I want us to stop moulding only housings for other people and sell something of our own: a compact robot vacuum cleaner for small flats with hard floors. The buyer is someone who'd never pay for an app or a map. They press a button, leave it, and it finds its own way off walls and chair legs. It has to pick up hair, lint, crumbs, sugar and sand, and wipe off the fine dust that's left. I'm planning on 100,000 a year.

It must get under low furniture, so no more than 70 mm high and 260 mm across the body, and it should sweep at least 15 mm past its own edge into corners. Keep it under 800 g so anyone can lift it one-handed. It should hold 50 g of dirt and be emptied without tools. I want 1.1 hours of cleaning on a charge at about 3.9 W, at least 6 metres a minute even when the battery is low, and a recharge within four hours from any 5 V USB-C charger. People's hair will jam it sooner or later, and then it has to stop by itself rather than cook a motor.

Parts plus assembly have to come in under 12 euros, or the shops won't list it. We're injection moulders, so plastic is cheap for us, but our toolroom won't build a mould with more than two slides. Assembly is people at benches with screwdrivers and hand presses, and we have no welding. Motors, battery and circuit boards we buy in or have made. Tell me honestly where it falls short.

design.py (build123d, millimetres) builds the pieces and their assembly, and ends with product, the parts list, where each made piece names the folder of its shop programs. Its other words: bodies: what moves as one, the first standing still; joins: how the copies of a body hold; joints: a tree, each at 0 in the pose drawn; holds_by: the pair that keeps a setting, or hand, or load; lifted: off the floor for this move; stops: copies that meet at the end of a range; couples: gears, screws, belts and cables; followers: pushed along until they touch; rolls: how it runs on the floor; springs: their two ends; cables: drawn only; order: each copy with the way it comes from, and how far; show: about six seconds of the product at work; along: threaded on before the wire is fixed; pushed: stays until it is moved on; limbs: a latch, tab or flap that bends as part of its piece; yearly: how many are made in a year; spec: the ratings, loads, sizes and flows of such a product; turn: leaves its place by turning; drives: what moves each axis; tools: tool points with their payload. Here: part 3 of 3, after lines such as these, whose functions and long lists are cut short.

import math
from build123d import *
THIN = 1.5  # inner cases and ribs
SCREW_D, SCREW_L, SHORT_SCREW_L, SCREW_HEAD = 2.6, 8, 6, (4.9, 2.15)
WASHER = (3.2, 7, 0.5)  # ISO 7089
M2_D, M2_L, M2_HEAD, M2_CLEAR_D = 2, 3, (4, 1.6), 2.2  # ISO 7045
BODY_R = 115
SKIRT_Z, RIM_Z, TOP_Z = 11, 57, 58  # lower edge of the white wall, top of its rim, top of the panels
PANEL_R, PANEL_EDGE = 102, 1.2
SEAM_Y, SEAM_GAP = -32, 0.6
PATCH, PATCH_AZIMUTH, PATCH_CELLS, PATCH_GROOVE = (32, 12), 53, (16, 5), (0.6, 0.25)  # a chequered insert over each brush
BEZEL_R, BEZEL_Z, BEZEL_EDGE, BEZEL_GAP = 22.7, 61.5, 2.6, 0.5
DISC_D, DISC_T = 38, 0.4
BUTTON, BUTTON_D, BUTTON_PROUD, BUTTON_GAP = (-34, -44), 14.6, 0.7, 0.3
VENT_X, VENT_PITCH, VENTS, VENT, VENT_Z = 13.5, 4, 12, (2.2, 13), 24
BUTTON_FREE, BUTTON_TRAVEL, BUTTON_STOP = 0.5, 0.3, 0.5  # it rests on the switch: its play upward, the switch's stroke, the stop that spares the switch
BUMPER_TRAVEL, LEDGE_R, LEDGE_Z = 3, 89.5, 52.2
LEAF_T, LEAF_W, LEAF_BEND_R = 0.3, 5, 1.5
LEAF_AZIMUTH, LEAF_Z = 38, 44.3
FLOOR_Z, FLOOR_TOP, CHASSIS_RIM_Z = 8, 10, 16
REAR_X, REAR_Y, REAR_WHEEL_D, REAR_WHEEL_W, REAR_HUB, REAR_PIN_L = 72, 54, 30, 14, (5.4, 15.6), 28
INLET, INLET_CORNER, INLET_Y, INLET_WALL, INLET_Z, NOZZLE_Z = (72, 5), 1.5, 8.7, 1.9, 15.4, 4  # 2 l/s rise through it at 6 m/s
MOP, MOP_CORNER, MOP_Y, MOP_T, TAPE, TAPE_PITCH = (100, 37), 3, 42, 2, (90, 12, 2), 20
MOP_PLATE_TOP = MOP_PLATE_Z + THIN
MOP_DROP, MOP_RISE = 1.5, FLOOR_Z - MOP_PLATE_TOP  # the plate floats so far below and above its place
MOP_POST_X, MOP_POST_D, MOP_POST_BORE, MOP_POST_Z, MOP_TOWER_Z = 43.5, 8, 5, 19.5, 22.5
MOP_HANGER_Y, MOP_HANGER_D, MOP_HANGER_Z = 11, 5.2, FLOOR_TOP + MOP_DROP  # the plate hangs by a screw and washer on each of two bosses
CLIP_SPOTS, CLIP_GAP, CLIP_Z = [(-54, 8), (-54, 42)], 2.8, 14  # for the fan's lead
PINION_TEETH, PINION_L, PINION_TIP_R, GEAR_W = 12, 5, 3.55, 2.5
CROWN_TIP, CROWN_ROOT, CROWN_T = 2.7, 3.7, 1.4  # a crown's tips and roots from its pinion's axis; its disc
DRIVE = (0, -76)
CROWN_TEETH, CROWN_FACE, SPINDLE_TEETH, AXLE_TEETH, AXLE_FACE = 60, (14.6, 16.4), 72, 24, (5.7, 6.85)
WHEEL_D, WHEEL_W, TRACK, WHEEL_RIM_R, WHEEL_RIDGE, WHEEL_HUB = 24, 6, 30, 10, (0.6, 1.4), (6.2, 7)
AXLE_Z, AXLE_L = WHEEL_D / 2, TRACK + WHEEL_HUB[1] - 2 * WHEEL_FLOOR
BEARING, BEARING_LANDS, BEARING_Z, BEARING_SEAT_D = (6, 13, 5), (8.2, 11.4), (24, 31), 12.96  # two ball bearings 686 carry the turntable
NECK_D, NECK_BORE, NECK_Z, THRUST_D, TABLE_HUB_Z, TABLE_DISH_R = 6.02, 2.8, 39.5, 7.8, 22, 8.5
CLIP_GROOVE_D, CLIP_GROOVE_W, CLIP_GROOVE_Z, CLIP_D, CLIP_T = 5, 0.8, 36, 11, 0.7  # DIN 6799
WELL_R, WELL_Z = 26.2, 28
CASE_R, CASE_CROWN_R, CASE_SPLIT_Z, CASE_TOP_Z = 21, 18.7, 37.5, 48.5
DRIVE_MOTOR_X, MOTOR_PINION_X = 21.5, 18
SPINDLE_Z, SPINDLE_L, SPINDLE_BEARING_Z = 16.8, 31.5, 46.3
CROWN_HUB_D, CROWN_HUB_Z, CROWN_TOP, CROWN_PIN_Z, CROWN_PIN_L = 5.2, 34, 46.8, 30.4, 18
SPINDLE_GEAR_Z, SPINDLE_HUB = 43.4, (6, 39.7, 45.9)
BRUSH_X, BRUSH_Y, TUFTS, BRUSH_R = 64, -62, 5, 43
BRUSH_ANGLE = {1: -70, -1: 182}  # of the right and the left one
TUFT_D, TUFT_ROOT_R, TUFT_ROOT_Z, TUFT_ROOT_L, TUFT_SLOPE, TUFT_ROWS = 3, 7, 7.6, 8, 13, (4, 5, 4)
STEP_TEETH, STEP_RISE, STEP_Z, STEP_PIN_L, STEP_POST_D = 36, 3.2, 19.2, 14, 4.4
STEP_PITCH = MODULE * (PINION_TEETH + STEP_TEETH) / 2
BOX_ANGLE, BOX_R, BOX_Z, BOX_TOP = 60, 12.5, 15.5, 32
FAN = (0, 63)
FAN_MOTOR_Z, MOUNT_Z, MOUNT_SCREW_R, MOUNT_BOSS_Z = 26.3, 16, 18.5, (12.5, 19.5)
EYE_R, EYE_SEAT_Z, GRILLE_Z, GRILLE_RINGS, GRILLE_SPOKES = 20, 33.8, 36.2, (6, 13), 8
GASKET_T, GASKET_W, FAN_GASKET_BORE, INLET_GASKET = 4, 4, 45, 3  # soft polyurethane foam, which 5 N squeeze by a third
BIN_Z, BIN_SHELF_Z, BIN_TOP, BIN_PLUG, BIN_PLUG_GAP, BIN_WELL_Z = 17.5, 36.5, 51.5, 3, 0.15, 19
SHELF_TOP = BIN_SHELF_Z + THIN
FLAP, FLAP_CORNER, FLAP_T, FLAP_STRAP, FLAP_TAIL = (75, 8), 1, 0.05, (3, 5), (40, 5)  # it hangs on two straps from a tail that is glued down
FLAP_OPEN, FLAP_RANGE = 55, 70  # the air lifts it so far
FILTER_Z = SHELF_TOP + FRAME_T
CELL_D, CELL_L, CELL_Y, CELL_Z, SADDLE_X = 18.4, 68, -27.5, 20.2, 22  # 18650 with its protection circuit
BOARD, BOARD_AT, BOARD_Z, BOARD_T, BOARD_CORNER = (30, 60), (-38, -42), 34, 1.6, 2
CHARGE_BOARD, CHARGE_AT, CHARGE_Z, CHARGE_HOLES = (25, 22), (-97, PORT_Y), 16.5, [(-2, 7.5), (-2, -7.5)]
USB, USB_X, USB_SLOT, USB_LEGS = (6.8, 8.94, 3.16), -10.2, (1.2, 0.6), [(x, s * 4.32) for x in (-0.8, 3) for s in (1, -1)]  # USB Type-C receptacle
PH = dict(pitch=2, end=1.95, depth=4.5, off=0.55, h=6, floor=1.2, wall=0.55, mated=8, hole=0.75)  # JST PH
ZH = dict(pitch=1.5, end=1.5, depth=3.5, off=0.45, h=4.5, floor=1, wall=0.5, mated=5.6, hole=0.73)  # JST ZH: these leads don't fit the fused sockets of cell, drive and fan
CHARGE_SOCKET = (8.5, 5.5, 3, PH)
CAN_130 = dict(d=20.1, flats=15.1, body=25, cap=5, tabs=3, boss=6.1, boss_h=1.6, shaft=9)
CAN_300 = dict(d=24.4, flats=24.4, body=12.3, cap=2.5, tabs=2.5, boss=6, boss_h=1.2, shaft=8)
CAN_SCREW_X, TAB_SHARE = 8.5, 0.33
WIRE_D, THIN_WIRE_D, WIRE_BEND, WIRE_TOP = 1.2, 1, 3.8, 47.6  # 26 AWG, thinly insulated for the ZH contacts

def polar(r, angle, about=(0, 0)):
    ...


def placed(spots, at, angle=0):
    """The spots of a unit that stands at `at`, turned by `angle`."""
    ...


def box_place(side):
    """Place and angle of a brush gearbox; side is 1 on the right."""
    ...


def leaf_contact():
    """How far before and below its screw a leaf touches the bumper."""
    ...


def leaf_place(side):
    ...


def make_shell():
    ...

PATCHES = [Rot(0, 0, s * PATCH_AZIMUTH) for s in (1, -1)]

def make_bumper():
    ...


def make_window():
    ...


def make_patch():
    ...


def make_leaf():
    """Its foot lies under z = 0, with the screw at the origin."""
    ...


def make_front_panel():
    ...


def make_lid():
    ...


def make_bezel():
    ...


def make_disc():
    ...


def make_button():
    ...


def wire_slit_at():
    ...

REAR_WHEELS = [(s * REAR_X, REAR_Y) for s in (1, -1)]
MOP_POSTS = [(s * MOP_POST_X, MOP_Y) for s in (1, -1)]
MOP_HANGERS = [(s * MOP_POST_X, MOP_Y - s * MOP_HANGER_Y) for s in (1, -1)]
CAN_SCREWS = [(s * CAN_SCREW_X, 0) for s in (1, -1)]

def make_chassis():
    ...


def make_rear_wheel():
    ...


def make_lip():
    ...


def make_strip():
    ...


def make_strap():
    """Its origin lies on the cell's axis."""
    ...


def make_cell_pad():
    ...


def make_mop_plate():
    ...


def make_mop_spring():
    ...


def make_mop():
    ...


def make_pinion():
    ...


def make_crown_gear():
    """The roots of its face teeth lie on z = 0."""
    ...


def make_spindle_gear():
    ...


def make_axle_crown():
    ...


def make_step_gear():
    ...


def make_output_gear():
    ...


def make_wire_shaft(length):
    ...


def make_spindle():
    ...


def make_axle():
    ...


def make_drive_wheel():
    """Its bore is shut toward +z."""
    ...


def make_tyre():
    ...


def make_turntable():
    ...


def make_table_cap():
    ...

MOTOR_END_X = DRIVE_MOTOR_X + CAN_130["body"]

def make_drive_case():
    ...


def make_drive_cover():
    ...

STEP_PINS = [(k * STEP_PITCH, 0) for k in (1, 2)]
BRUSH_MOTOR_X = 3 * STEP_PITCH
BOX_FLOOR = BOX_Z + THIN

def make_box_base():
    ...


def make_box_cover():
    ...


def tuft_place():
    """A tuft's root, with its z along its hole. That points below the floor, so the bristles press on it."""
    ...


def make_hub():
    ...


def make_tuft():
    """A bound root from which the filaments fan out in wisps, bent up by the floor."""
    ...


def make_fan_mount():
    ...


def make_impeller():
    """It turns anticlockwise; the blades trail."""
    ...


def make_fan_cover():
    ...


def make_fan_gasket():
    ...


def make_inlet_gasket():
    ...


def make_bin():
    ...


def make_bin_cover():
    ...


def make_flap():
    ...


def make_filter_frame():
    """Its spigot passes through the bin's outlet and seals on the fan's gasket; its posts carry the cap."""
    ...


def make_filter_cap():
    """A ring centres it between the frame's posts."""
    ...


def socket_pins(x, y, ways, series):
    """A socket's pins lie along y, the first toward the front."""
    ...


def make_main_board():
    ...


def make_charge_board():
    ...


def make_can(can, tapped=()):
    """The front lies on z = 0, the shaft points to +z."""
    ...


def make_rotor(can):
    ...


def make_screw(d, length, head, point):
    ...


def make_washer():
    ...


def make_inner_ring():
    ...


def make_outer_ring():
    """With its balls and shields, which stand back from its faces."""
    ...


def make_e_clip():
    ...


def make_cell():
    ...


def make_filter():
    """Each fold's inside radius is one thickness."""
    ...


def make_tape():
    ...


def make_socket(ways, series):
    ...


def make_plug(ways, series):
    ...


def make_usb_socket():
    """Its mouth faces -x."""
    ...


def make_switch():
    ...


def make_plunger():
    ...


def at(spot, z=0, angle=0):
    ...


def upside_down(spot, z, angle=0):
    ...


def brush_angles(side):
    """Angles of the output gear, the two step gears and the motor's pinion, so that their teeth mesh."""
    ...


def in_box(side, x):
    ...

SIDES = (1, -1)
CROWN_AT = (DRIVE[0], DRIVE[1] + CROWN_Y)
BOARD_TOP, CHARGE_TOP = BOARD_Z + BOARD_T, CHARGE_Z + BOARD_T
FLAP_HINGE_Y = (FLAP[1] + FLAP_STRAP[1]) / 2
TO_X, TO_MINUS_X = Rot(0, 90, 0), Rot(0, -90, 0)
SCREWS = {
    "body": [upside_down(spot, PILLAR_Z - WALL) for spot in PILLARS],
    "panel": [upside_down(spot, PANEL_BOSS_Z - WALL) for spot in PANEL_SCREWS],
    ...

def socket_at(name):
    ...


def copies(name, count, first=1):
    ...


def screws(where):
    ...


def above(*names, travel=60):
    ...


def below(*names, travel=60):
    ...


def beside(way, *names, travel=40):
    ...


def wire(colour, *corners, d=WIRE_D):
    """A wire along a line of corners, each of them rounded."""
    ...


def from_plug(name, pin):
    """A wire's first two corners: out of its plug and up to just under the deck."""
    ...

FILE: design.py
def leads():
    """All wires."""
    y = lambda name, pin: from_plug(name, pin)[0][1]
    tab = lambda side, way: (*placed([(BRUSH_MOTOR_X - 1, way * side * TAB_SHARE * CAN_300["d"])], *box_place(side))[0], BOX_TOP + CAN_300["body"] + 1.9)
    drop_x, floor_z, cross_z, pair = BOARD_AT[0] - BOARD[0] / 2 - 4, FLOOR_TOP + 0.7, CELL_Z + CELL_D / 2 + THIN + 1.2, 1.4
    across = lambda name, pin, lane: (*from_plug(name, pin), (-18, y(name, pin), WIRE_TOP), (-13, CELL_Y + lane * pair, cross_z), (16, CELL_Y + lane * pair, cross_z))
    drive_x, drive_tab = DRIVE[0] + MOTOR_END_X + CAN_130["tabs"], TAB_SHARE * CAN_130["d"]
    charge_z = CHARGE_TOP + PH["mated"]
    clip_x, slit_y, fan_tab, fan_z = CLIP_SPOTS[0][0], wire_slit_at()[1], TAB_SHARE * CAN_300["d"], FAN_MOTOR_Z - CAN_300["body"] - 2
    found = []
    for k, colour in enumerate(("red", "white", "black")):
        (charge_x, charge_y), top = placed(socket_pins(*CHARGE_SOCKET), CHARGE_AT)[k], charge_z + 4.2 + k * pair
        found += [
            wire(colour, *from_plug("cell", k), (drop_x, y("cell", k), WIRE_TOP), (drop_x, y("cell", k), CELL_Z), (-CELL_L / 2, CELL_Y + (k - 1) * pair, CELL_Z)),
            wire(colour, *from_plug("charge", k), (drop_x - 3, y("charge", k), WIRE_TOP), (drop_x - 9, y("charge", k) + 3, top), (charge_x, y("charge", k) + 3, top), (charge_x, charge_y, top), (charge_x, charge_y, charge_z), d=THIN_WIRE_D),
        ]
    for k, colour in enumerate(("red", "black")):
        s = 2 * k - 1
        found += [
            wire(colour, *from_plug("fan", k), (drop_x - 1 + s, y("fan", k), WIRE_TOP), (drop_x - 1 + s, y("fan", k), floor_z), (drop_x - 1 + s, -14, floor_z), (clip_x + s * pair / 2, 0, floor_z),
                 (clip_x + s * pair / 2, slit_y - s * pair / 2, floor_z), (-s * fan_tab - 6, slit_y - s * pair / 2, floor_z), (-s * fan_tab - 0.2, FAN[1], fan_z)),
            wire(colour, *from_plug("left", k), (-72 + 6 * k, y("left", k), WIRE_TOP), tab(-1, s), d=THIN_WIRE_D),
            wire(colour, *across("right", k, 0.5 + k), (55, CELL_Y + (0.5 + k) * pair, WIRE_TOP), *[(72, y("left", 0), WIRE_TOP)][k:], tab(1, s), d=THIN_WIRE_D),
            wire(colour, *across("drive", k, k - 1.5), (drive_x + 5 + 2 * k, CELL_Y + (k - 1.5) * pair, CASE_SPLIT_Z), (drive_x + 5 + 2 * k, CROWN_AT[1] - s * drive_tab, CASE_SPLIT_Z), (drive_x, CROWN_AT[1] - s * drive_tab, CASE_SPLIT_Z)),
        ]
    return found


def made(name, material, finish, **more):
    return {name: {"folder": name.lower().replace(" ", "_"), "material": material, "finish": finish, **more}}


def bought(name, what, material, finish, grams, **more):
    return {name: {"bought": what, "material": material, "finish": finish, "grams": grams, **more}}


def hinge(name, spot, z, axis, on="frame"):
    return {"name": name, "type": "hinge", "on": on, "moves": name, "at": [*spot, z], "axis": axis}

def brush_unit(side):
    """Bodies, joints, couples and steps of assembly of one side brush."""
    n, name = (1, "right") if side > 0 else (2, "left")
    names = [f"{name} brush", f"{name} slow gear", f"{name} fast gear", f"{name} rotor"]
    gears = [f"Output gear-{n}", *copies("Step gear", 2, 2 * n - 1), f"Pinion-{n + 2}"]
    tufts, motor = copies("Tuft", TUFTS, TUFTS * (n - 1) + 1), [f"Brush motor-{n}", f"Brush rotor-{n}"]
    return {
        "bodies": dict(zip(names, [[gears[0], f"Brush hub-{n}", screws("brush")[n - 1], *tufts], [gears[1]], [gears[2]], [gears[3], motor[1]]])),
        "joins": [[gears[3], motor[1], "press"], *[[pin, f"Gearbox base-{n}", "press"] for pin in copies("Gear pin", 2, 2 * n - 1)], *[[tuft, f"Brush hub-{n}", "press"] for tuft in tufts]],
        "joints": [hinge(body, in_box(side, k * STEP_PITCH), STEP_Z + k * STEP_RISE, [0, 0, -side]) for k, body in enumerate(names)],
        "couples": [{"follows": names[k + 1], "drive": names[k], "ratio": -STEP_TEETH / PINION_TEETH, "between": [gears[k + 1], gears[k]]} for k in range(3)],
        "drive": {"joint": names[0], "by": motor, "rated": 0.011, "peak": 0.055, "speed": 780},
        "gearbox": [
            {"group": f"{name} cover", "steps": [above(f"Gearbox cover-{n}"), above(*motor), below(*copies("Motor screw", 2, 2 * n - 1)), below(gears[3])]},
            above(f"Gearbox base-{n}"), above(*copies("Gear pin", 2, 2 * n - 1)), *map(above, gears[:3]), above(f"@{name} cover")],
        "brush": [
            {"group": f"{name} hub", "steps": [above(f"Brush hub-{n}"), *[
                {"put": [tuft], "from": [*polar(1, BRUSH_ANGLE[side] + 360 * k / TUFTS), -math.tan(math.radians(TUFT_SLOPE))], "travel": 15} for k, tuft in enumerate(tufts)]]},
            below(f"@{name} hub")],
    }


def leaf_spring(n, side):
    (spot, angle), (out, drop) = leaf_place(side), leaf_contact()
    return {"copy": f"Leaf spring-{n}", "from": ["frame", [*spot, LEAF_Z]], "to": ["bumper", [*polar(out, angle, spot), LEAF_Z - drop]]}


WHITE, BLACK, NATURAL, SMOKE = "#f2f2f2 plastic", "black plastic", "#ece6d6 plastic", "#70757c plastic"
POM, X, Z = "acetal (POM)", [1, 0, 0], [0, 0, 1]
MOTOR_130 = "small brushed DC motor 130, knurled shaft, 3.7 V, 10000 rpm free, 1.3 A stalled"
MOTOR_300 = "small brushed DC motor 300, knurled shaft, 3.7 V, 4300 rpm free, 0.4 A stalled"
FAST_300 = "small brushed DC motor 300 with carbon brushes, knurled shaft, 3.7 V, 13000 rpm free, 1.9 A stalled, 2.2 W"
SWITCH = "tactile switch 6 x 6 x 9.5, surface mount, 1.6 N"
CAN_THREADS = [{"male": False, "d": M2_D, "pitch": 0.4, "from": [x, y, 0], "to": [x, y, -3]} for x, y in CAN_SCREWS]
RIGHT, LEFT = brush_unit(1), brush_unit(-1)
MOTOR_PLUGS, SUPPLY_PLUGS = copies("Plug", 2) + copies("Small plug", 2), ["Charge plug-1", *copies("Wide plug", 2)]
MAIN_SOCKETS = [*copies("Socket", 2), *copies("Small socket", 2), "Charge socket-1", "Wide socket-1"]

if __name__ == "__main__":
    screw, short_screw, m2_screw = make_screw(SCREW_D, SCREW_L, SCREW_HEAD, 1), make_screw(SCREW_D, SHORT_SCREW_L, SCREW_HEAD, 1), make_screw(M2_D, M2_L, M2_HEAD, 0.15)
    pinion, step_gear, output_gear, box_base, box_cover, hub, tuft = make_pinion(), make_step_gear(), make_output_gear(), make_box_base(), make_box_cover(), make_hub(), make_tuft()
    drive_wheel, tyre, rear_wheel, leaf, tape = make_drive_wheel(), make_tyre(), make_rear_wheel(), make_leaf(), make_tape()
    can_300, rotor_300, step_pin, rear_pin = make_can(CAN_300, CAN_SCREWS), make_rotor(CAN_300), make_wire_shaft(STEP_PIN_L), make_wire_shaft(REAR_PIN_L)
    patch, mop_spring, washer, inner_ring, outer_ring = make_patch(), make_mop_spring(), make_washer(), make_inner_ring(), make_outer_ring()
    socket, plug, wide_socket, wide_plug, small_socket, small_plug = make_socket(2, PH), make_plug(2, PH), make_socket(3, PH), make_plug(3, PH), make_socket(2, ZH), make_plug(2, ZH)
    drive_motor_at = at((DRIVE[0] + DRIVE_MOTOR_X, CROWN_AT[1]), CASE_SPLIT_Z) * TO_MINUS_X * Rot(0, 0, 90)
    brush_motor_at = [upside_down(in_box(s, BRUSH_MOTOR_X), BOX_TOP, box_place(s)[1] + 90) for s in SIDES]
    wheels_at = [at((DRIVE[0] + s * TRACK / 2, DRIVE[1]), AXLE_Z) * Rot(0, 90 * s, 0) for s in SIDES]
    two_ways, three_ways, small_ways = ([at(socket_at(name), BOARD_TOP) for name in names] for names in (("fan", "drive"), ("cell",), ("left", "right")))
    three_ways.append(at(placed([CHARGE_SOCKET[:2]], CHARGE_AT)[0], CHARGE_TOP))
    assembly = Compound(children=[
        Location() * make_chassis(),  # Chassis-1
        Location() * make_shell(),  # Shell-1
        Location() * make_bumper(),  # Bumper-1
        Location() * make_window(),  # Window-1
        *[place * patch for place in PATCHES],  # Patch
        *[at(spot, LEAF_Z, angle) * leaf for spot, angle in map(leaf_place, SIDES)],  # Leaf spring
        Location() * make_front_panel(),  # Front panel-1
        Location() * make_lid(),  # Lid-1
        at((0, SEAM_Y), 0, 90) * make_bezel(),  # Bezel-1
        at((0, SEAM_Y), BEZEL_Z - DISC_T) * make_disc(),  # Disc-1
        at(BUTTON) * make_button(),  # Button-1
        *[at(spot, REAR_WHEEL_D / 2) * TO_X * rear_wheel for spot in REAR_WHEELS],  # Rear wheel
        *[at((x - REAR_PIN_L / 2, y), REAR_WHEEL_D / 2) * TO_X * rear_pin for x, y in REAR_WHEELS],  # Wheel pin
        Location() * make_lip(),  # Inlet lip-1
        Location() * make_strip(),  # Clamp strip-1
        at((0, MOP_Y)) * make_mop_plate(),  # Mop plate-1
        *[at(spot, MOP_PLATE_TOP) * mop_spring for spot in MOP_POSTS],  # Mop spring
        *[at(spot, MOP_HANGER_Z) * washer for spot in MOP_HANGERS],  # Washer
        *[at((0, MOP_Y + s * TAPE_PITCH / 2), MOP_T) * tape for s in SIDES],  # Mop tape
        at((0, MOP_Y)) * make_mop(),  # Mop-1
        at(DRIVE) * make_drive_case(),  # Drive case-1
        at(DRIVE) * make_drive_cover(),  # Drive cover-1
        drive_motor_at * make_can(CAN_130),  # Drive motor-1
        drive_motor_at * make_rotor(CAN_130),  # Drive rotor-1
        at((DRIVE[0] + MOTOR_PINION_X, CROWN_AT[1]), CASE_SPLIT_Z) * TO_MINUS_X * pinion,  # Pinion-1
        at(CROWN_AT, CASE_SPLIT_Z + CROWN_ROOT) * make_crown_gear(),  # Crown gear-1
        at(CROWN_AT, CROWN_PIN_Z) * make_wire_shaft(CROWN_PIN_L),  # Crown pin-1
        at(DRIVE, SPINDLE_GEAR_Z, 180 / SPINDLE_TEETH) * make_spindle_gear(),  # Spindle gear-1
        at(DRIVE, SPINDLE_Z) * make_spindle(),  # Spindle-1
        upside_down(DRIVE, SPINDLE_Z + PINION_L) * pinion,  # Pinion-2
        at(DRIVE) * make_turntable(),  # Turntable-1
        at(DRIVE) * make_table_cap(),  # Turntable cap-1
        *[at(DRIVE, z) * inner_ring for z in BEARING_Z],  # Inner ring
        *[at(DRIVE, z) * outer_ring for z in BEARING_Z],  # Outer ring
        at(DRIVE, CLIP_GROOVE_Z + CLIP_GROOVE_W - CLIP_T - 0.02, 90) * make_e_clip(),  # E-clip-1
        at((DRIVE[0] - AXLE_L / 2, DRIVE[1]), AXLE_Z) * TO_X * make_axle(),  # Axle-1
        at((DRIVE[0] + CROWN_ROOT, DRIVE[1]), AXLE_Z) * TO_X * make_axle_crown(),  # Axle crown-1
        *[place * drive_wheel for place in wheels_at],  # Drive wheel
        *[place * tyre for place in wheels_at],  # Tyre
        *[at(spot, 0, angle) * box_base for spot, angle in map(box_place, SIDES)],  # Gearbox base
        *[at(spot, 0, angle) * box_cover for spot, angle in map(box_place, SIDES)],  # Gearbox cover
        *[at(box_place(s)[0], 0, BRUSH_ANGLE[s]) * output_gear for s in SIDES],  # Output gear
        *[at(in_box(s, x), STEP_Z + k * STEP_RISE, brush_angles(s)[k + 1]) * step_gear for s in SIDES for k, (x, _) in enumerate(STEP_PINS)],  # Step gear
        *[at(in_box(s, x), BOX_FLOOR - 0.3) * step_pin for s in SIDES for x, _ in STEP_PINS],  # Gear pin
        *[place * can_300 for place in brush_motor_at],  # Brush motor
        *[place * rotor_300 for place in brush_motor_at],  # Brush rotor
        *[upside_down(in_box(s, BRUSH_MOTOR_X), BOX_TOP - CAN_300["shaft"] + PINION_L, brush_angles(s)[3]) * pinion for s in SIDES],  # Pinion
        *[at(box_place(s)[0], 0, BRUSH_ANGLE[s]) * hub for s in SIDES],  # Brush hub
        *[at(box_place(s)[0], 0, BRUSH_ANGLE[s] + 360 * k / TUFTS) * tuft_place() * tuft for s in SIDES for k in range(TUFTS)],  # Tuft
        at(FAN) * make_fan_mount(),  # Fan mount-1
        at(FAN, FAN_MOTOR_Z) * can_300,  # Fan motor-1
        at(FAN, FAN_MOTOR_Z) * rotor_300,  # Fan rotor-1
        at(FAN) * make_impeller(),  # Impeller-1
        Location() * make_fan_cover(),  # Fan cover-1
        at(FAN, EYE_SEAT_Z) * make_fan_gasket(),  # Fan gasket-1
        at((0, INLET_Y), BIN_Z - INLET_GASKET) * make_inlet_gasket(),  # Inlet gasket-1
        Location() * make_bin(),  # Bin-1
        Location() * make_bin_cover(),  # Bin cover-1
        at((0, INLET_Y), SHELF_TOP) * make_flap(),  # Flap-1
        at(FAN, FILTER_Z) * make_filter(),  # Filter-1
        at(FAN) * make_filter_frame(),  # Filter frame-1
        at(FAN) * make_filter_cap(),  # Filter cap-1
        at((0, CELL_Y), FLOOR_TOP) * make_cell_pad(),  # Cell pad-1
        at((0, CELL_Y), CELL_Z) * TO_X * make_cell(),  # Cell-1
        at((0, CELL_Y), CELL_Z) * make_strap(),  # Cell strap-1
        at(BOARD_AT, BOARD_Z) * make_main_board(),  # Main board-1
        at(CHARGE_AT, CHARGE_Z) * make_charge_board(),  # Charge board-1
        at((CHARGE_AT[0] + USB_X, CHARGE_AT[1]), CHARGE_TOP) * make_usb_socket(),  # USB socket-1
        at(BUTTON, BOARD_TOP) * make_switch(),  # Switch-1
        at(BUTTON, BOARD_TOP) * make_plunger(),  # Switch plunger-1
        *[place * socket for place in two_ways],  # Socket
        *[place * plug for place in two_ways],  # Plug
        *[place * wide_socket for place in three_ways],  # Wide socket
        *[place * wide_plug for place in three_ways],  # Wide plug
        *[place * small_socket for place in small_ways],  # Small socket
        *[place * small_plug for place in small_ways],  # Small plug
        at(socket_at("charge"), BOARD_TOP) * make_socket(3, ZH),  # Charge socket-1
        at(socket_at("charge"), BOARD_TOP) * make_plug(3, ZH),  # Charge plug-1
        *[place * screw for places in SCREWS.values() for place in places],  # Screw
        *[upside_down(spot, LEAF_Z - LEAF_T) * short_screw for spot, _ in map(leaf_place, SIDES)],  # Short screw
        *[at(spot, MOP_HANGER_Z + WASHER[2]) * short_screw for spot in MOP_HANGERS],  # Short screw
        *[place * at(spot, THIN) * m2_screw for place in [*brush_motor_at, at(FAN, FAN_MOTOR_Z)] for spot in CAN_SCREWS],  # Motor screw
    ])

product = {
    "name": "Compact robot vacuum cleaner",
    "yearly": 100000,
    "pieces": {
        **made("Chassis", "ABS", BLACK), **made("Shell", "ABS", WHITE), **made("Bumper", "ABS", WHITE), **made("Window", "PC", BLACK), **made("Patch", "ABS", "#b9bbbf plastic"),
        **made("Leaf spring", "stainless spring steel 301", "stainless steel", flexible=True),
        **made("Front panel", "ABS", WHITE), **made("Lid", "ABS", WHITE), **made("Bezel", "ABS", WHITE), **made("Button", "ABS", WHITE),
        **made("Disc", "aluminium 1050-H14", "aluminium"),
        **made("Rear wheel", "PP", BLACK), **made("Inlet lip", "TPE", "grey rubber"), **made("Clamp strip", "ABS", BLACK), **made("Mop", "felt", "white felt"),
        **made("Mop plate", "ABS", BLACK), **made("Mop spring", "stainless steel 304", "stainless steel"),
        **made("Drive case", "PA6", BLACK), **made("Drive cover", "PA6", BLACK), **made("Turntable", POM, BLACK), **made("Turntable cap", POM, BLACK),
        **made("Pinion", "PA6", NATURAL), **made("Crown gear", POM, NATURAL), **made("Spindle gear", POM, NATURAL), **made("Axle crown", POM, NATURAL),
        **made("Spindle", "stainless steel 304", "stainless steel"), **made("Axle", "stainless steel 304", "stainless steel"),
        **made("Drive wheel", POM, BLACK), **made("Tyre", "TPE", "dark grey rubber"),
        **made("Gearbox base", "PA6", BLACK), **made("Gearbox cover", "PA6", BLACK), **made("Output gear", POM, NATURAL), **made("Step gear", POM, NATURAL), **made("Brush hub", "PP", BLACK),
        **made("Fan mount", "ABS", BLACK), **made("Impeller", "PP", "#d8dbe2 plastic"), **made("Fan cover", "ABS", BLACK),
        **made("Fan gasket", "foam", "black foam"), **made("Inlet gasket", "foam", "black foam"),
        **made("Bin", "ABS", SMOKE), **made("Bin cover", "ABS", SMOKE), **made("Flap", "PET", "clear", flexible=True), **made("Filter frame", "ABS", SMOKE), **made("Filter cap", "ABS", SMOKE),
        **made("Cell pad", "foam", "black foam"), **made("Cell strap", "ABS", BLACK), **made("Main board", "FR4", "green plastic"), **made("Charge board", "FR4", "green plastic"),
        **bought("Drive motor", MOTOR_130, "steel", "zinc steel", 16.6), **bought("Drive rotor", MOTOR_130, "steel", "steel", 0.27),
        **bought("Brush motor", MOTOR_300, "steel", "zinc steel", 21.6, threads=CAN_THREADS), **bought("Brush rotor", MOTOR_300, "steel", "steel", 0.24),
        **bought("Fan motor", FAST_300, "steel", "zinc steel", 21.6, threads=CAN_THREADS), **bought("Fan rotor", FAST_300, "steel", "steel", 0.24),
        **bought("Cell", "lithium-ion cell 18650, 3.7 V 1200 mAh, with protection circuit, 10k thermistor and leads", "steel", "#8a63b8 plastic", 38),
        **bought("Tuft", "tuft of 0.18 mm nylon bristles, bound root 3 mm with wire anchor, 37 long", "PA6", BLACK, 0.3),
        **bought("Filter", "pleated polyester filter ring 48 x 29 x 9.6, 40 pleats, 75 cm2", "felt", "white felt", 0.7),
        **bought("Mop tape", "self-adhesive hook-and-loop tape 12 x 90, both halves", "fabric", "black fabric", 0.7),
        **bought("Switch", SWITCH, "pa6", BLACK, 0.25), **bought("Switch plunger", SWITCH, "pom", "grey plastic", 0.088),
        **bought("USB socket", "USB Type-C receptacle, 6 pins, 5 V 3 A", "stainless steel 304", "nickel", 0.5),
        **bought("Socket", "JST PH header B2B-PH-K, 2 A", "PA6", NATURAL, 0.15), **bought("Plug", "JST PH plug PHR-2 with crimp contacts, 2 A", "PA6", NATURAL, 0.12),
        **bought("Wide socket", "JST PH header B3B-PH-K, 2 A", "PA6", NATURAL, 0.2), **bought("Wide plug", "JST PH plug PHR-3 with crimp contacts, 2 A", "PA6", NATURAL, 0.17),
        **bought("Small socket", "JST ZH header B2B-ZR-3.4, 1 A", "PA6", NATURAL, 0.07), **bought("Small plug", "JST ZH plug ZHR-2 with crimp contacts, 1 A", "PA6", NATURAL, 0.06),
        **bought("Charge socket", "JST ZH header B3B-ZR-3.4, 1 A", "PA6", NATURAL, 0.1), **bought("Charge plug", "JST ZH plug ZHR-3 with crimp contacts, 1 A", "PA6", NATURAL, 0.08),
        "Wheel pin": {"bought": f"ISO2338 2x{REAR_PIN_L}"}, "Crown pin": {"bought": f"ISO2338 2x{CROWN_PIN_L}"}, "Gear pin": {"bought": f"ISO2338 2x{STEP_PIN_L}"},
        "Inner ring": {"bought": "BEARING 686"}, "Outer ring": {"bought": "BEARING 686"},
        "E-clip": {"bought": f"DIN6799 {CLIP_GROOVE_D}"}, "Motor screw": {"bought": f"ISO7045 M2x{M2_L}"},  # the motor screws come with a locking patch
        "Screw": {"bought": "TAPPING 2.6x8"}, "Short screw": {"bought": "TAPPING 2.6x6"}, "Washer": {"bought": "ISO7089 M3"},
    },
    "bodies": {
        "frame": ["Chassis-1"],
        "swivel": ["Turntable-1", "Turntable cap-1", "E-clip-1", *copies("Inner ring", 2), *screws("cap")],
        "axle": ["Axle-1", "Axle crown-1", *copies("Drive wheel", 2), *copies("Tyre", 2)],
        "spindle": ["Spindle-1", "Pinion-2", "Spindle gear-1"],
        "crown": ["Crown gear-1"],
        "drive rotor": ["Drive rotor-1", "Pinion-1"],
        **RIGHT["bodies"], **LEFT["bodies"],
        "fan": ["Impeller-1", "Fan rotor-1"],
        "right wheel": ["Rear wheel-1"], "left wheel": ["Rear wheel-2"],
        "bumper": ["Bumper-1", "Window-1", *copies("Patch", 2)],
        "mop": ["Mop plate-1", *copies("Mop tape", 2), "Mop-1", *copies("Washer", 2), *copies("Short screw", 2, 3)],
        "button": ["Button-1", "Switch plunger-1"],
    },
    "joins": [
        *[[trim, "Bumper-1", "glue"] for trim in ("Window-1", *copies("Patch", 2))], ["Disc-1", "Bezel-1", "glue"], ["Bezel-1", "Front panel-1", "snap"], ["Lid-1", "Shell-1", "snap"],
        *[[pin, "Chassis-1", "snap"] for pin in copies("Wheel pin", 2)],
        *[[tape, other, "glue"] for tape in copies("Mop tape", 2) for other in ("Mop plate-1", "Mop-1")],
        ["Pinion-1", "Drive rotor-1", "press"], ["Crown pin-1", "Drive case-1", "press"], ["Pinion-2", "Spindle-1", "press"], ["Spindle gear-1", "Spindle-1", "press"],
        *[[ring, "Turntable-1", "press"] for ring in copies("Inner ring", 2)], *[[ring, "Drive case-1", "press"] for ring in copies("Outer ring", 2)], ["Axle crown-1", "Axle-1", "press"],
        *[[wheel, other, "press"] for wheel, tyre in zip(copies("Drive wheel", 2), copies("Tyre", 2)) for other in ("Axle-1", tyre)],
        *RIGHT["joins"], *LEFT["joins"],
        ["Impeller-1", "Fan rotor-1", "press"], ["Fan gasket-1", "Fan cover-1", "glue"], ["Inlet gasket-1", "Bin-1", "glue"], ["Cell pad-1", "Chassis-1", "glue"],
        ["Flap-1", "Bin-1", "glue"], ["Bin cover-1", "Bin-1", "snap"],
        ["Filter-1", "Filter frame-1", "glue"], ["Filter-1", "Filter cap-1", "glue"], ["Filter cap-1", "Filter frame-1", "glue"], ["Filter cap-1", "Bin-1", "snap"],
        *[[part, "Main board-1", "solder"] for part in ("Switch-1", *MAIN_SOCKETS)], ["Wide socket-2", "Charge board-1", "solder"], ["USB socket-1", "Charge board-1", "solder"],
        # The plugs hold by the detents and contact springs that they are sold with
        *[[plug, socket, "press"] for plug, socket in zip(MOTOR_PLUGS + SUPPLY_PLUGS, MAIN_SOCKETS + ["Wide socket-2"])],
    ],
    "joints": [
        # Only the tyres' grip holds the swivel: it keeps its heading over the floor, and the body trails into line behind it. Gears and plain bearings are greased.
        {**hinge("swivel", DRIVE, WELL_Z, Z), "holds_by": "load"}, hinge("axle", DRIVE, AXLE_Z, X, on="swivel"), hinge("spindle", DRIVE, NECK_Z, Z), hinge("crown", CROWN_AT, CROWN_HUB_Z, Z),
        hinge("drive rotor", (DRIVE[0] + DRIVE_MOTOR_X, CROWN_AT[1]), CASE_SPLIT_Z, X),
        *RIGHT["joints"], *LEFT["joints"],
        hinge("fan", FAN, FAN_MOTOR_Z, Z), hinge("right wheel", REAR_WHEELS[0], REAR_WHEEL_D / 2, X), hinge("left wheel", REAR_WHEELS[1], REAR_WHEEL_D / 2, X),
        {"name": "bumper", "type": "slide", "on": "frame", "moves": "bumper", "at": [0, -PANEL_R, LEDGE_Z], "axis": [0, 1, 0], "range": [0, BUMPER_TRAVEL]},
        # The floor carries the mop against its springs.
        {"name": "mop", "type": "slide", "on": "frame", "moves": "mop", "at": [0, MOP_Y, FLOOR_Z], "axis": Z, "range": [-MOP_DROP, MOP_RISE], "holds_by": "load", "lifted": True},
        # A finger presses the button and the switch's dome returns it; the plunger stays behind when the button lifts in its play
        {"name": "button", "type": "slide", "on": "frame", "moves": "button", "at": [*BUTTON, TOP_Z], "axis": [0, 0, -1], "range": [-BUTTON_FREE, BUTTON_TRAVEL], "holds_by": "hand"},
    ],
    "stops": [
        {"joint": "bumper", "at": 0, "between": ["Bumper-1", "Front panel-1"]}, {"joint": "bumper", "at": BUMPER_TRAVEL, "between": ["Bumper-1", "Front panel-1"]},
        {"joint": "mop", "at": -MOP_DROP, "between": ["Washer-1", "Chassis-1"]}, {"joint": "mop", "at": MOP_RISE, "between": ["Mop plate-1", "Chassis-1"]},
        {"joint": "button", "at": -BUTTON_FREE, "between": ["Button-1", "Front panel-1"]}, {"joint": "button", "at": BUTTON_TRAVEL, "between": ["Switch plunger-1", "Switch-1"]},
    ],
    "couples": [
        {"follows": "crown", "drive": "spindle", "ratio": -SPINDLE_TEETH / PINION_TEETH, "between": ["Crown gear-1", "Spindle gear-1"]},
        {"follows": "drive rotor", "drive": "crown", "ratio": -CROWN_TEETH / PINION_TEETH, "between": ["Pinion-1", "Crown gear-1"]},
        *RIGHT["couples"], *LEFT["couples"],
    ],
    # The turntable is a differential. The spindle's pinion turns the axle at half its speed while the tyres' grip holds the heading; when the body is blocked the tyres slip, and it carries the turntable round.
    "followers": [{"joint": "axle", "between": ["Axle crown-1", "Pinion-2"], "pushed": True}],
    # The peaks of spindle and fan are those at the controller's current limits.
    "drives": [
        {"joint": "spindle", "by": ["Drive motor-1", "Drive rotor-1"], "rated": 0.015, "peak": 0.037, "speed": 1600},
        RIGHT["drive"], LEFT["drive"],
        {"joint": "fan", "by": ["Fan motor-1", "Fan rotor-1"], "rated": 0.0014, "peak": 0.0025, "speed": 54000},
    ],
    "tools": [{"on": "Bin-1", "at": [0, INLET_Y, SHELF_TOP], "payload_kg": 0.05}],
    "rolls": {"along": [0, -1, 0], "wheels": [["axle", "Tyre-1", "Tyre-2"], ["right wheel", "Rear wheel-1"], ["left wheel", "Rear wheel-2"]], "driven_by": "axle"},
    "limbs": [{"name": "flap", "of": "Flap-1", "box": [[-FLAP[0], -FLAP[1], -1], [FLAP[0], FLAP_HINGE_Y, 1]], "at": [0, INLET_Y + FLAP_HINGE_Y, SHELF_TOP + FLAP_T], "axis": [-1, 0, 0], "range": [0, FLAP_RANGE]}],
    "springs": [leaf_spring(1, 1), leaf_spring(2, -1),
                *[{"copy": spring, "from": ["mop", [*spot, MOP_PLATE_TOP]], "to": ["frame", [*spot, MOP_TOWER_Z]]} for spring, spot in zip(copies("Mop spring", 2), MOP_POSTS)]],
    # Rails: VBUS, 5 V 0.5 A from the USB socket to the charger on the charge board, which feeds VBAT by the "charge" lead; VBAT, 3.7 V, 1.1 A running and 1.8 A at most, by the "cell" lead and the fuse.
    # Both leads carry plus, the cell's thermistor and minus; on the main board the "charge" lead has a smaller plug of 1 A, so that the cell can't be plugged in past the fuse.
    # Drive motor (0.3 A): "drive" lead, from MOSFET Q1 and a 0.5 A resettable fuse. Fan motor (0.6 A): "fan" lead, from MOSFET Q2 and a 0.75 A resettable fuse.
    # Brush motors (0.08 A each): "left" and "right" leads, on smaller plugs of 1 A, from MOSFET Q3; with one brush jammed they draw 0.39 A even from a flat cell.
    # The controller ramps the three MOSFETs up in turn and reads a shunt under each. It holds drive and fan to 0.75 A and 1 A, and stops after two seconds at either limit or with the brushes over 0.28 A.
    # The button on the main board starts and stops them all; charging and a flat cell stop them too. There are no brakes or encoders, and nothing senses walls or stairs: the window is trim.
    "cables": leads(),
    "order": [
        above("Chassis-1"),
        *[step for n in (1, 2) for step in ({"group": f"wheel {n}", "steps": [above(f"Rear wheel-{n}"), beside((1, 0), f"Wheel pin-{n}")]}, below(f"@wheel {n}"))],
        above("Inlet lip-1"), above("Clamp strip-1"), above(*screws("strip")),
        above("Cell pad-1"), above("Cell-1"), above("Cell strap-1"), above(*screws("strap")),
        {"group": "wheelset", "steps": [
            above("Axle-1"), beside((1, 0), "Axle crown-1"),
            *[step for n, s in ((1, 1), (2, -1)) for step in (beside((s, 0), f"Drive wheel-{n}"), beside((s, 0), f"Tyre-{n}"))]]},
        {"group": "spindle", "steps": [above("Spindle-1"), below("Pinion-2")]},
        {"group": "turntable", "steps": [above("Turntable-1"), below("@spindle")]},
        {"group": "drive motor", "steps": [above("Drive motor-1", "Drive rotor-1"), beside((-1, 0), "Pinion-1")]},
        {"group": "drive", "steps": [
            above("Drive case-1"), below("Inner ring-1", "Outer ring-1"), above("Inner ring-2", "Outer ring-2"), below("@turntable"), {"put": ["E-clip-1"], "path": [[0, -8, 0], [0, 0, 25]]},
            # The turntable is still open below, so that the spindle stands on an anvil while its gear is pressed on.
            above("@drive motor"), above("Crown pin-1"), above("Crown gear-1"), above("Spindle gear-1"), above("Drive cover-1"), above(*screws("case")),
            below("@wheelset"), below("Turntable cap-1"), below(*screws("cap"))]},
        above("@drive"), above(*screws("drive")),
        *RIGHT["gearbox"], *LEFT["gearbox"], above(*screws("gearbox")),
        {"group": "fan motor", "steps": [above("Fan mount-1"), below("Fan motor-1", "Fan rotor-1"), above(*copies("Motor screw", 2, 5)), above("Impeller-1")]},
        above("@fan motor"), below(*screws("mount")), above("Fan cover-1"), above(*screws("fan")), above("Fan gasket-1"),
        below(*copies("Mop spring", 2)), below("Mop plate-1"), above(*copies("Washer", 2)), above(*copies("Short screw", 2, 3)),
        {"group": "main board", "steps": [above("Main board-1"), above("Switch-1", "Switch plunger-1"), above(*MAIN_SOCKETS)]},
        {"group": "charge board", "steps": [above("Charge board-1"), above("USB socket-1", "Wide socket-2")]},
        above("@main board"), above("@charge board"), above(*screws("board")), above(*MOTOR_PLUGS), above(*SUPPLY_PLUGS),
        {"group": "bumper", "steps": [above("Bumper-1"), beside((0, -1), "Window-1"), *[beside(polar(1, s * PATCH_AZIMUTH - 90), patch) for s, patch in zip(SIDES, copies("Patch", 2))]]},
        {"group": "panel", "steps": [above("Front panel-1"), above("Bezel-1"), above("Disc-1")]},
        {"group": "top", "steps": [above("Shell-1"), above("@bumper"), above("Button-1"), above("@panel"), below(*screws("panel")), below(*copies("Leaf spring", 2)), below(*copies("Short screw", 2))]},
        above("@top"), below(*screws("body")),
        {"group": "filter", "steps": [above("Filter frame-1"), above("Filter-1"), above("Filter cap-1")]},
        {"group": "bin", "steps": [above("Bin-1"), below("Inlet gasket-1"), above("Flap-1"), above("@filter"), above("Bin cover-1")]},
        above("@bin"),
        {"put": ["Lid-1"], "turn": {"at": [0, SEAM_Y, TOP_Z], "axis": X, "angle": 20}, "path": [[0, 6, 2], [0, 0, 40]]},
        *RIGHT["brush"], *LEFT["brush"], below(*screws("brush")),
        below(*copies("Mop tape", 2)), below("Mop-1"),
    ],
    "show": [
        {"move": {"button": BUTTON_TRAVEL}, "seconds": 0.3}, {"move": {"button": 0, "flap": FLAP_OPEN}, "light": True, "seconds": 0.3},
        {"move": {"spindle": -2400, "right brush": 1080, "left brush": 1080, "fan": 10800}, "seconds": 3.4, "steady": True},
        {"move": {"spindle": -2430, "bumper": BUMPER_TRAVEL, "right brush": 1200, "left brush": 1200, "fan": 12000}, "seconds": 0.4, "steady": True},
        {"move": {"spindle": -2610, "swivel": -180, "right brush": 1620, "left brush": 1620, "fan": 16200}, "seconds": 1.3, "steady": True},
        {"move": {"bumper": 0, "right brush": 1800, "left brush": 1800, "fan": 18000}, "seconds": 0.5, "steady": True},
    ],
    "spec": {"size": [None, None, BEZEL_Z], "grams": 690, "volts": 3.7, "watts": 3.9, "run_hours": 1.1,
             "flows": [{"of": "air", "bar": 0.003, "in": [0, INLET_Y, FLOOR_TOP], "out": [VENT_X, BODY_R - 8, VENT_Z], "open": {"flap": FLAP_OPEN}, "bore": 4}]},
}
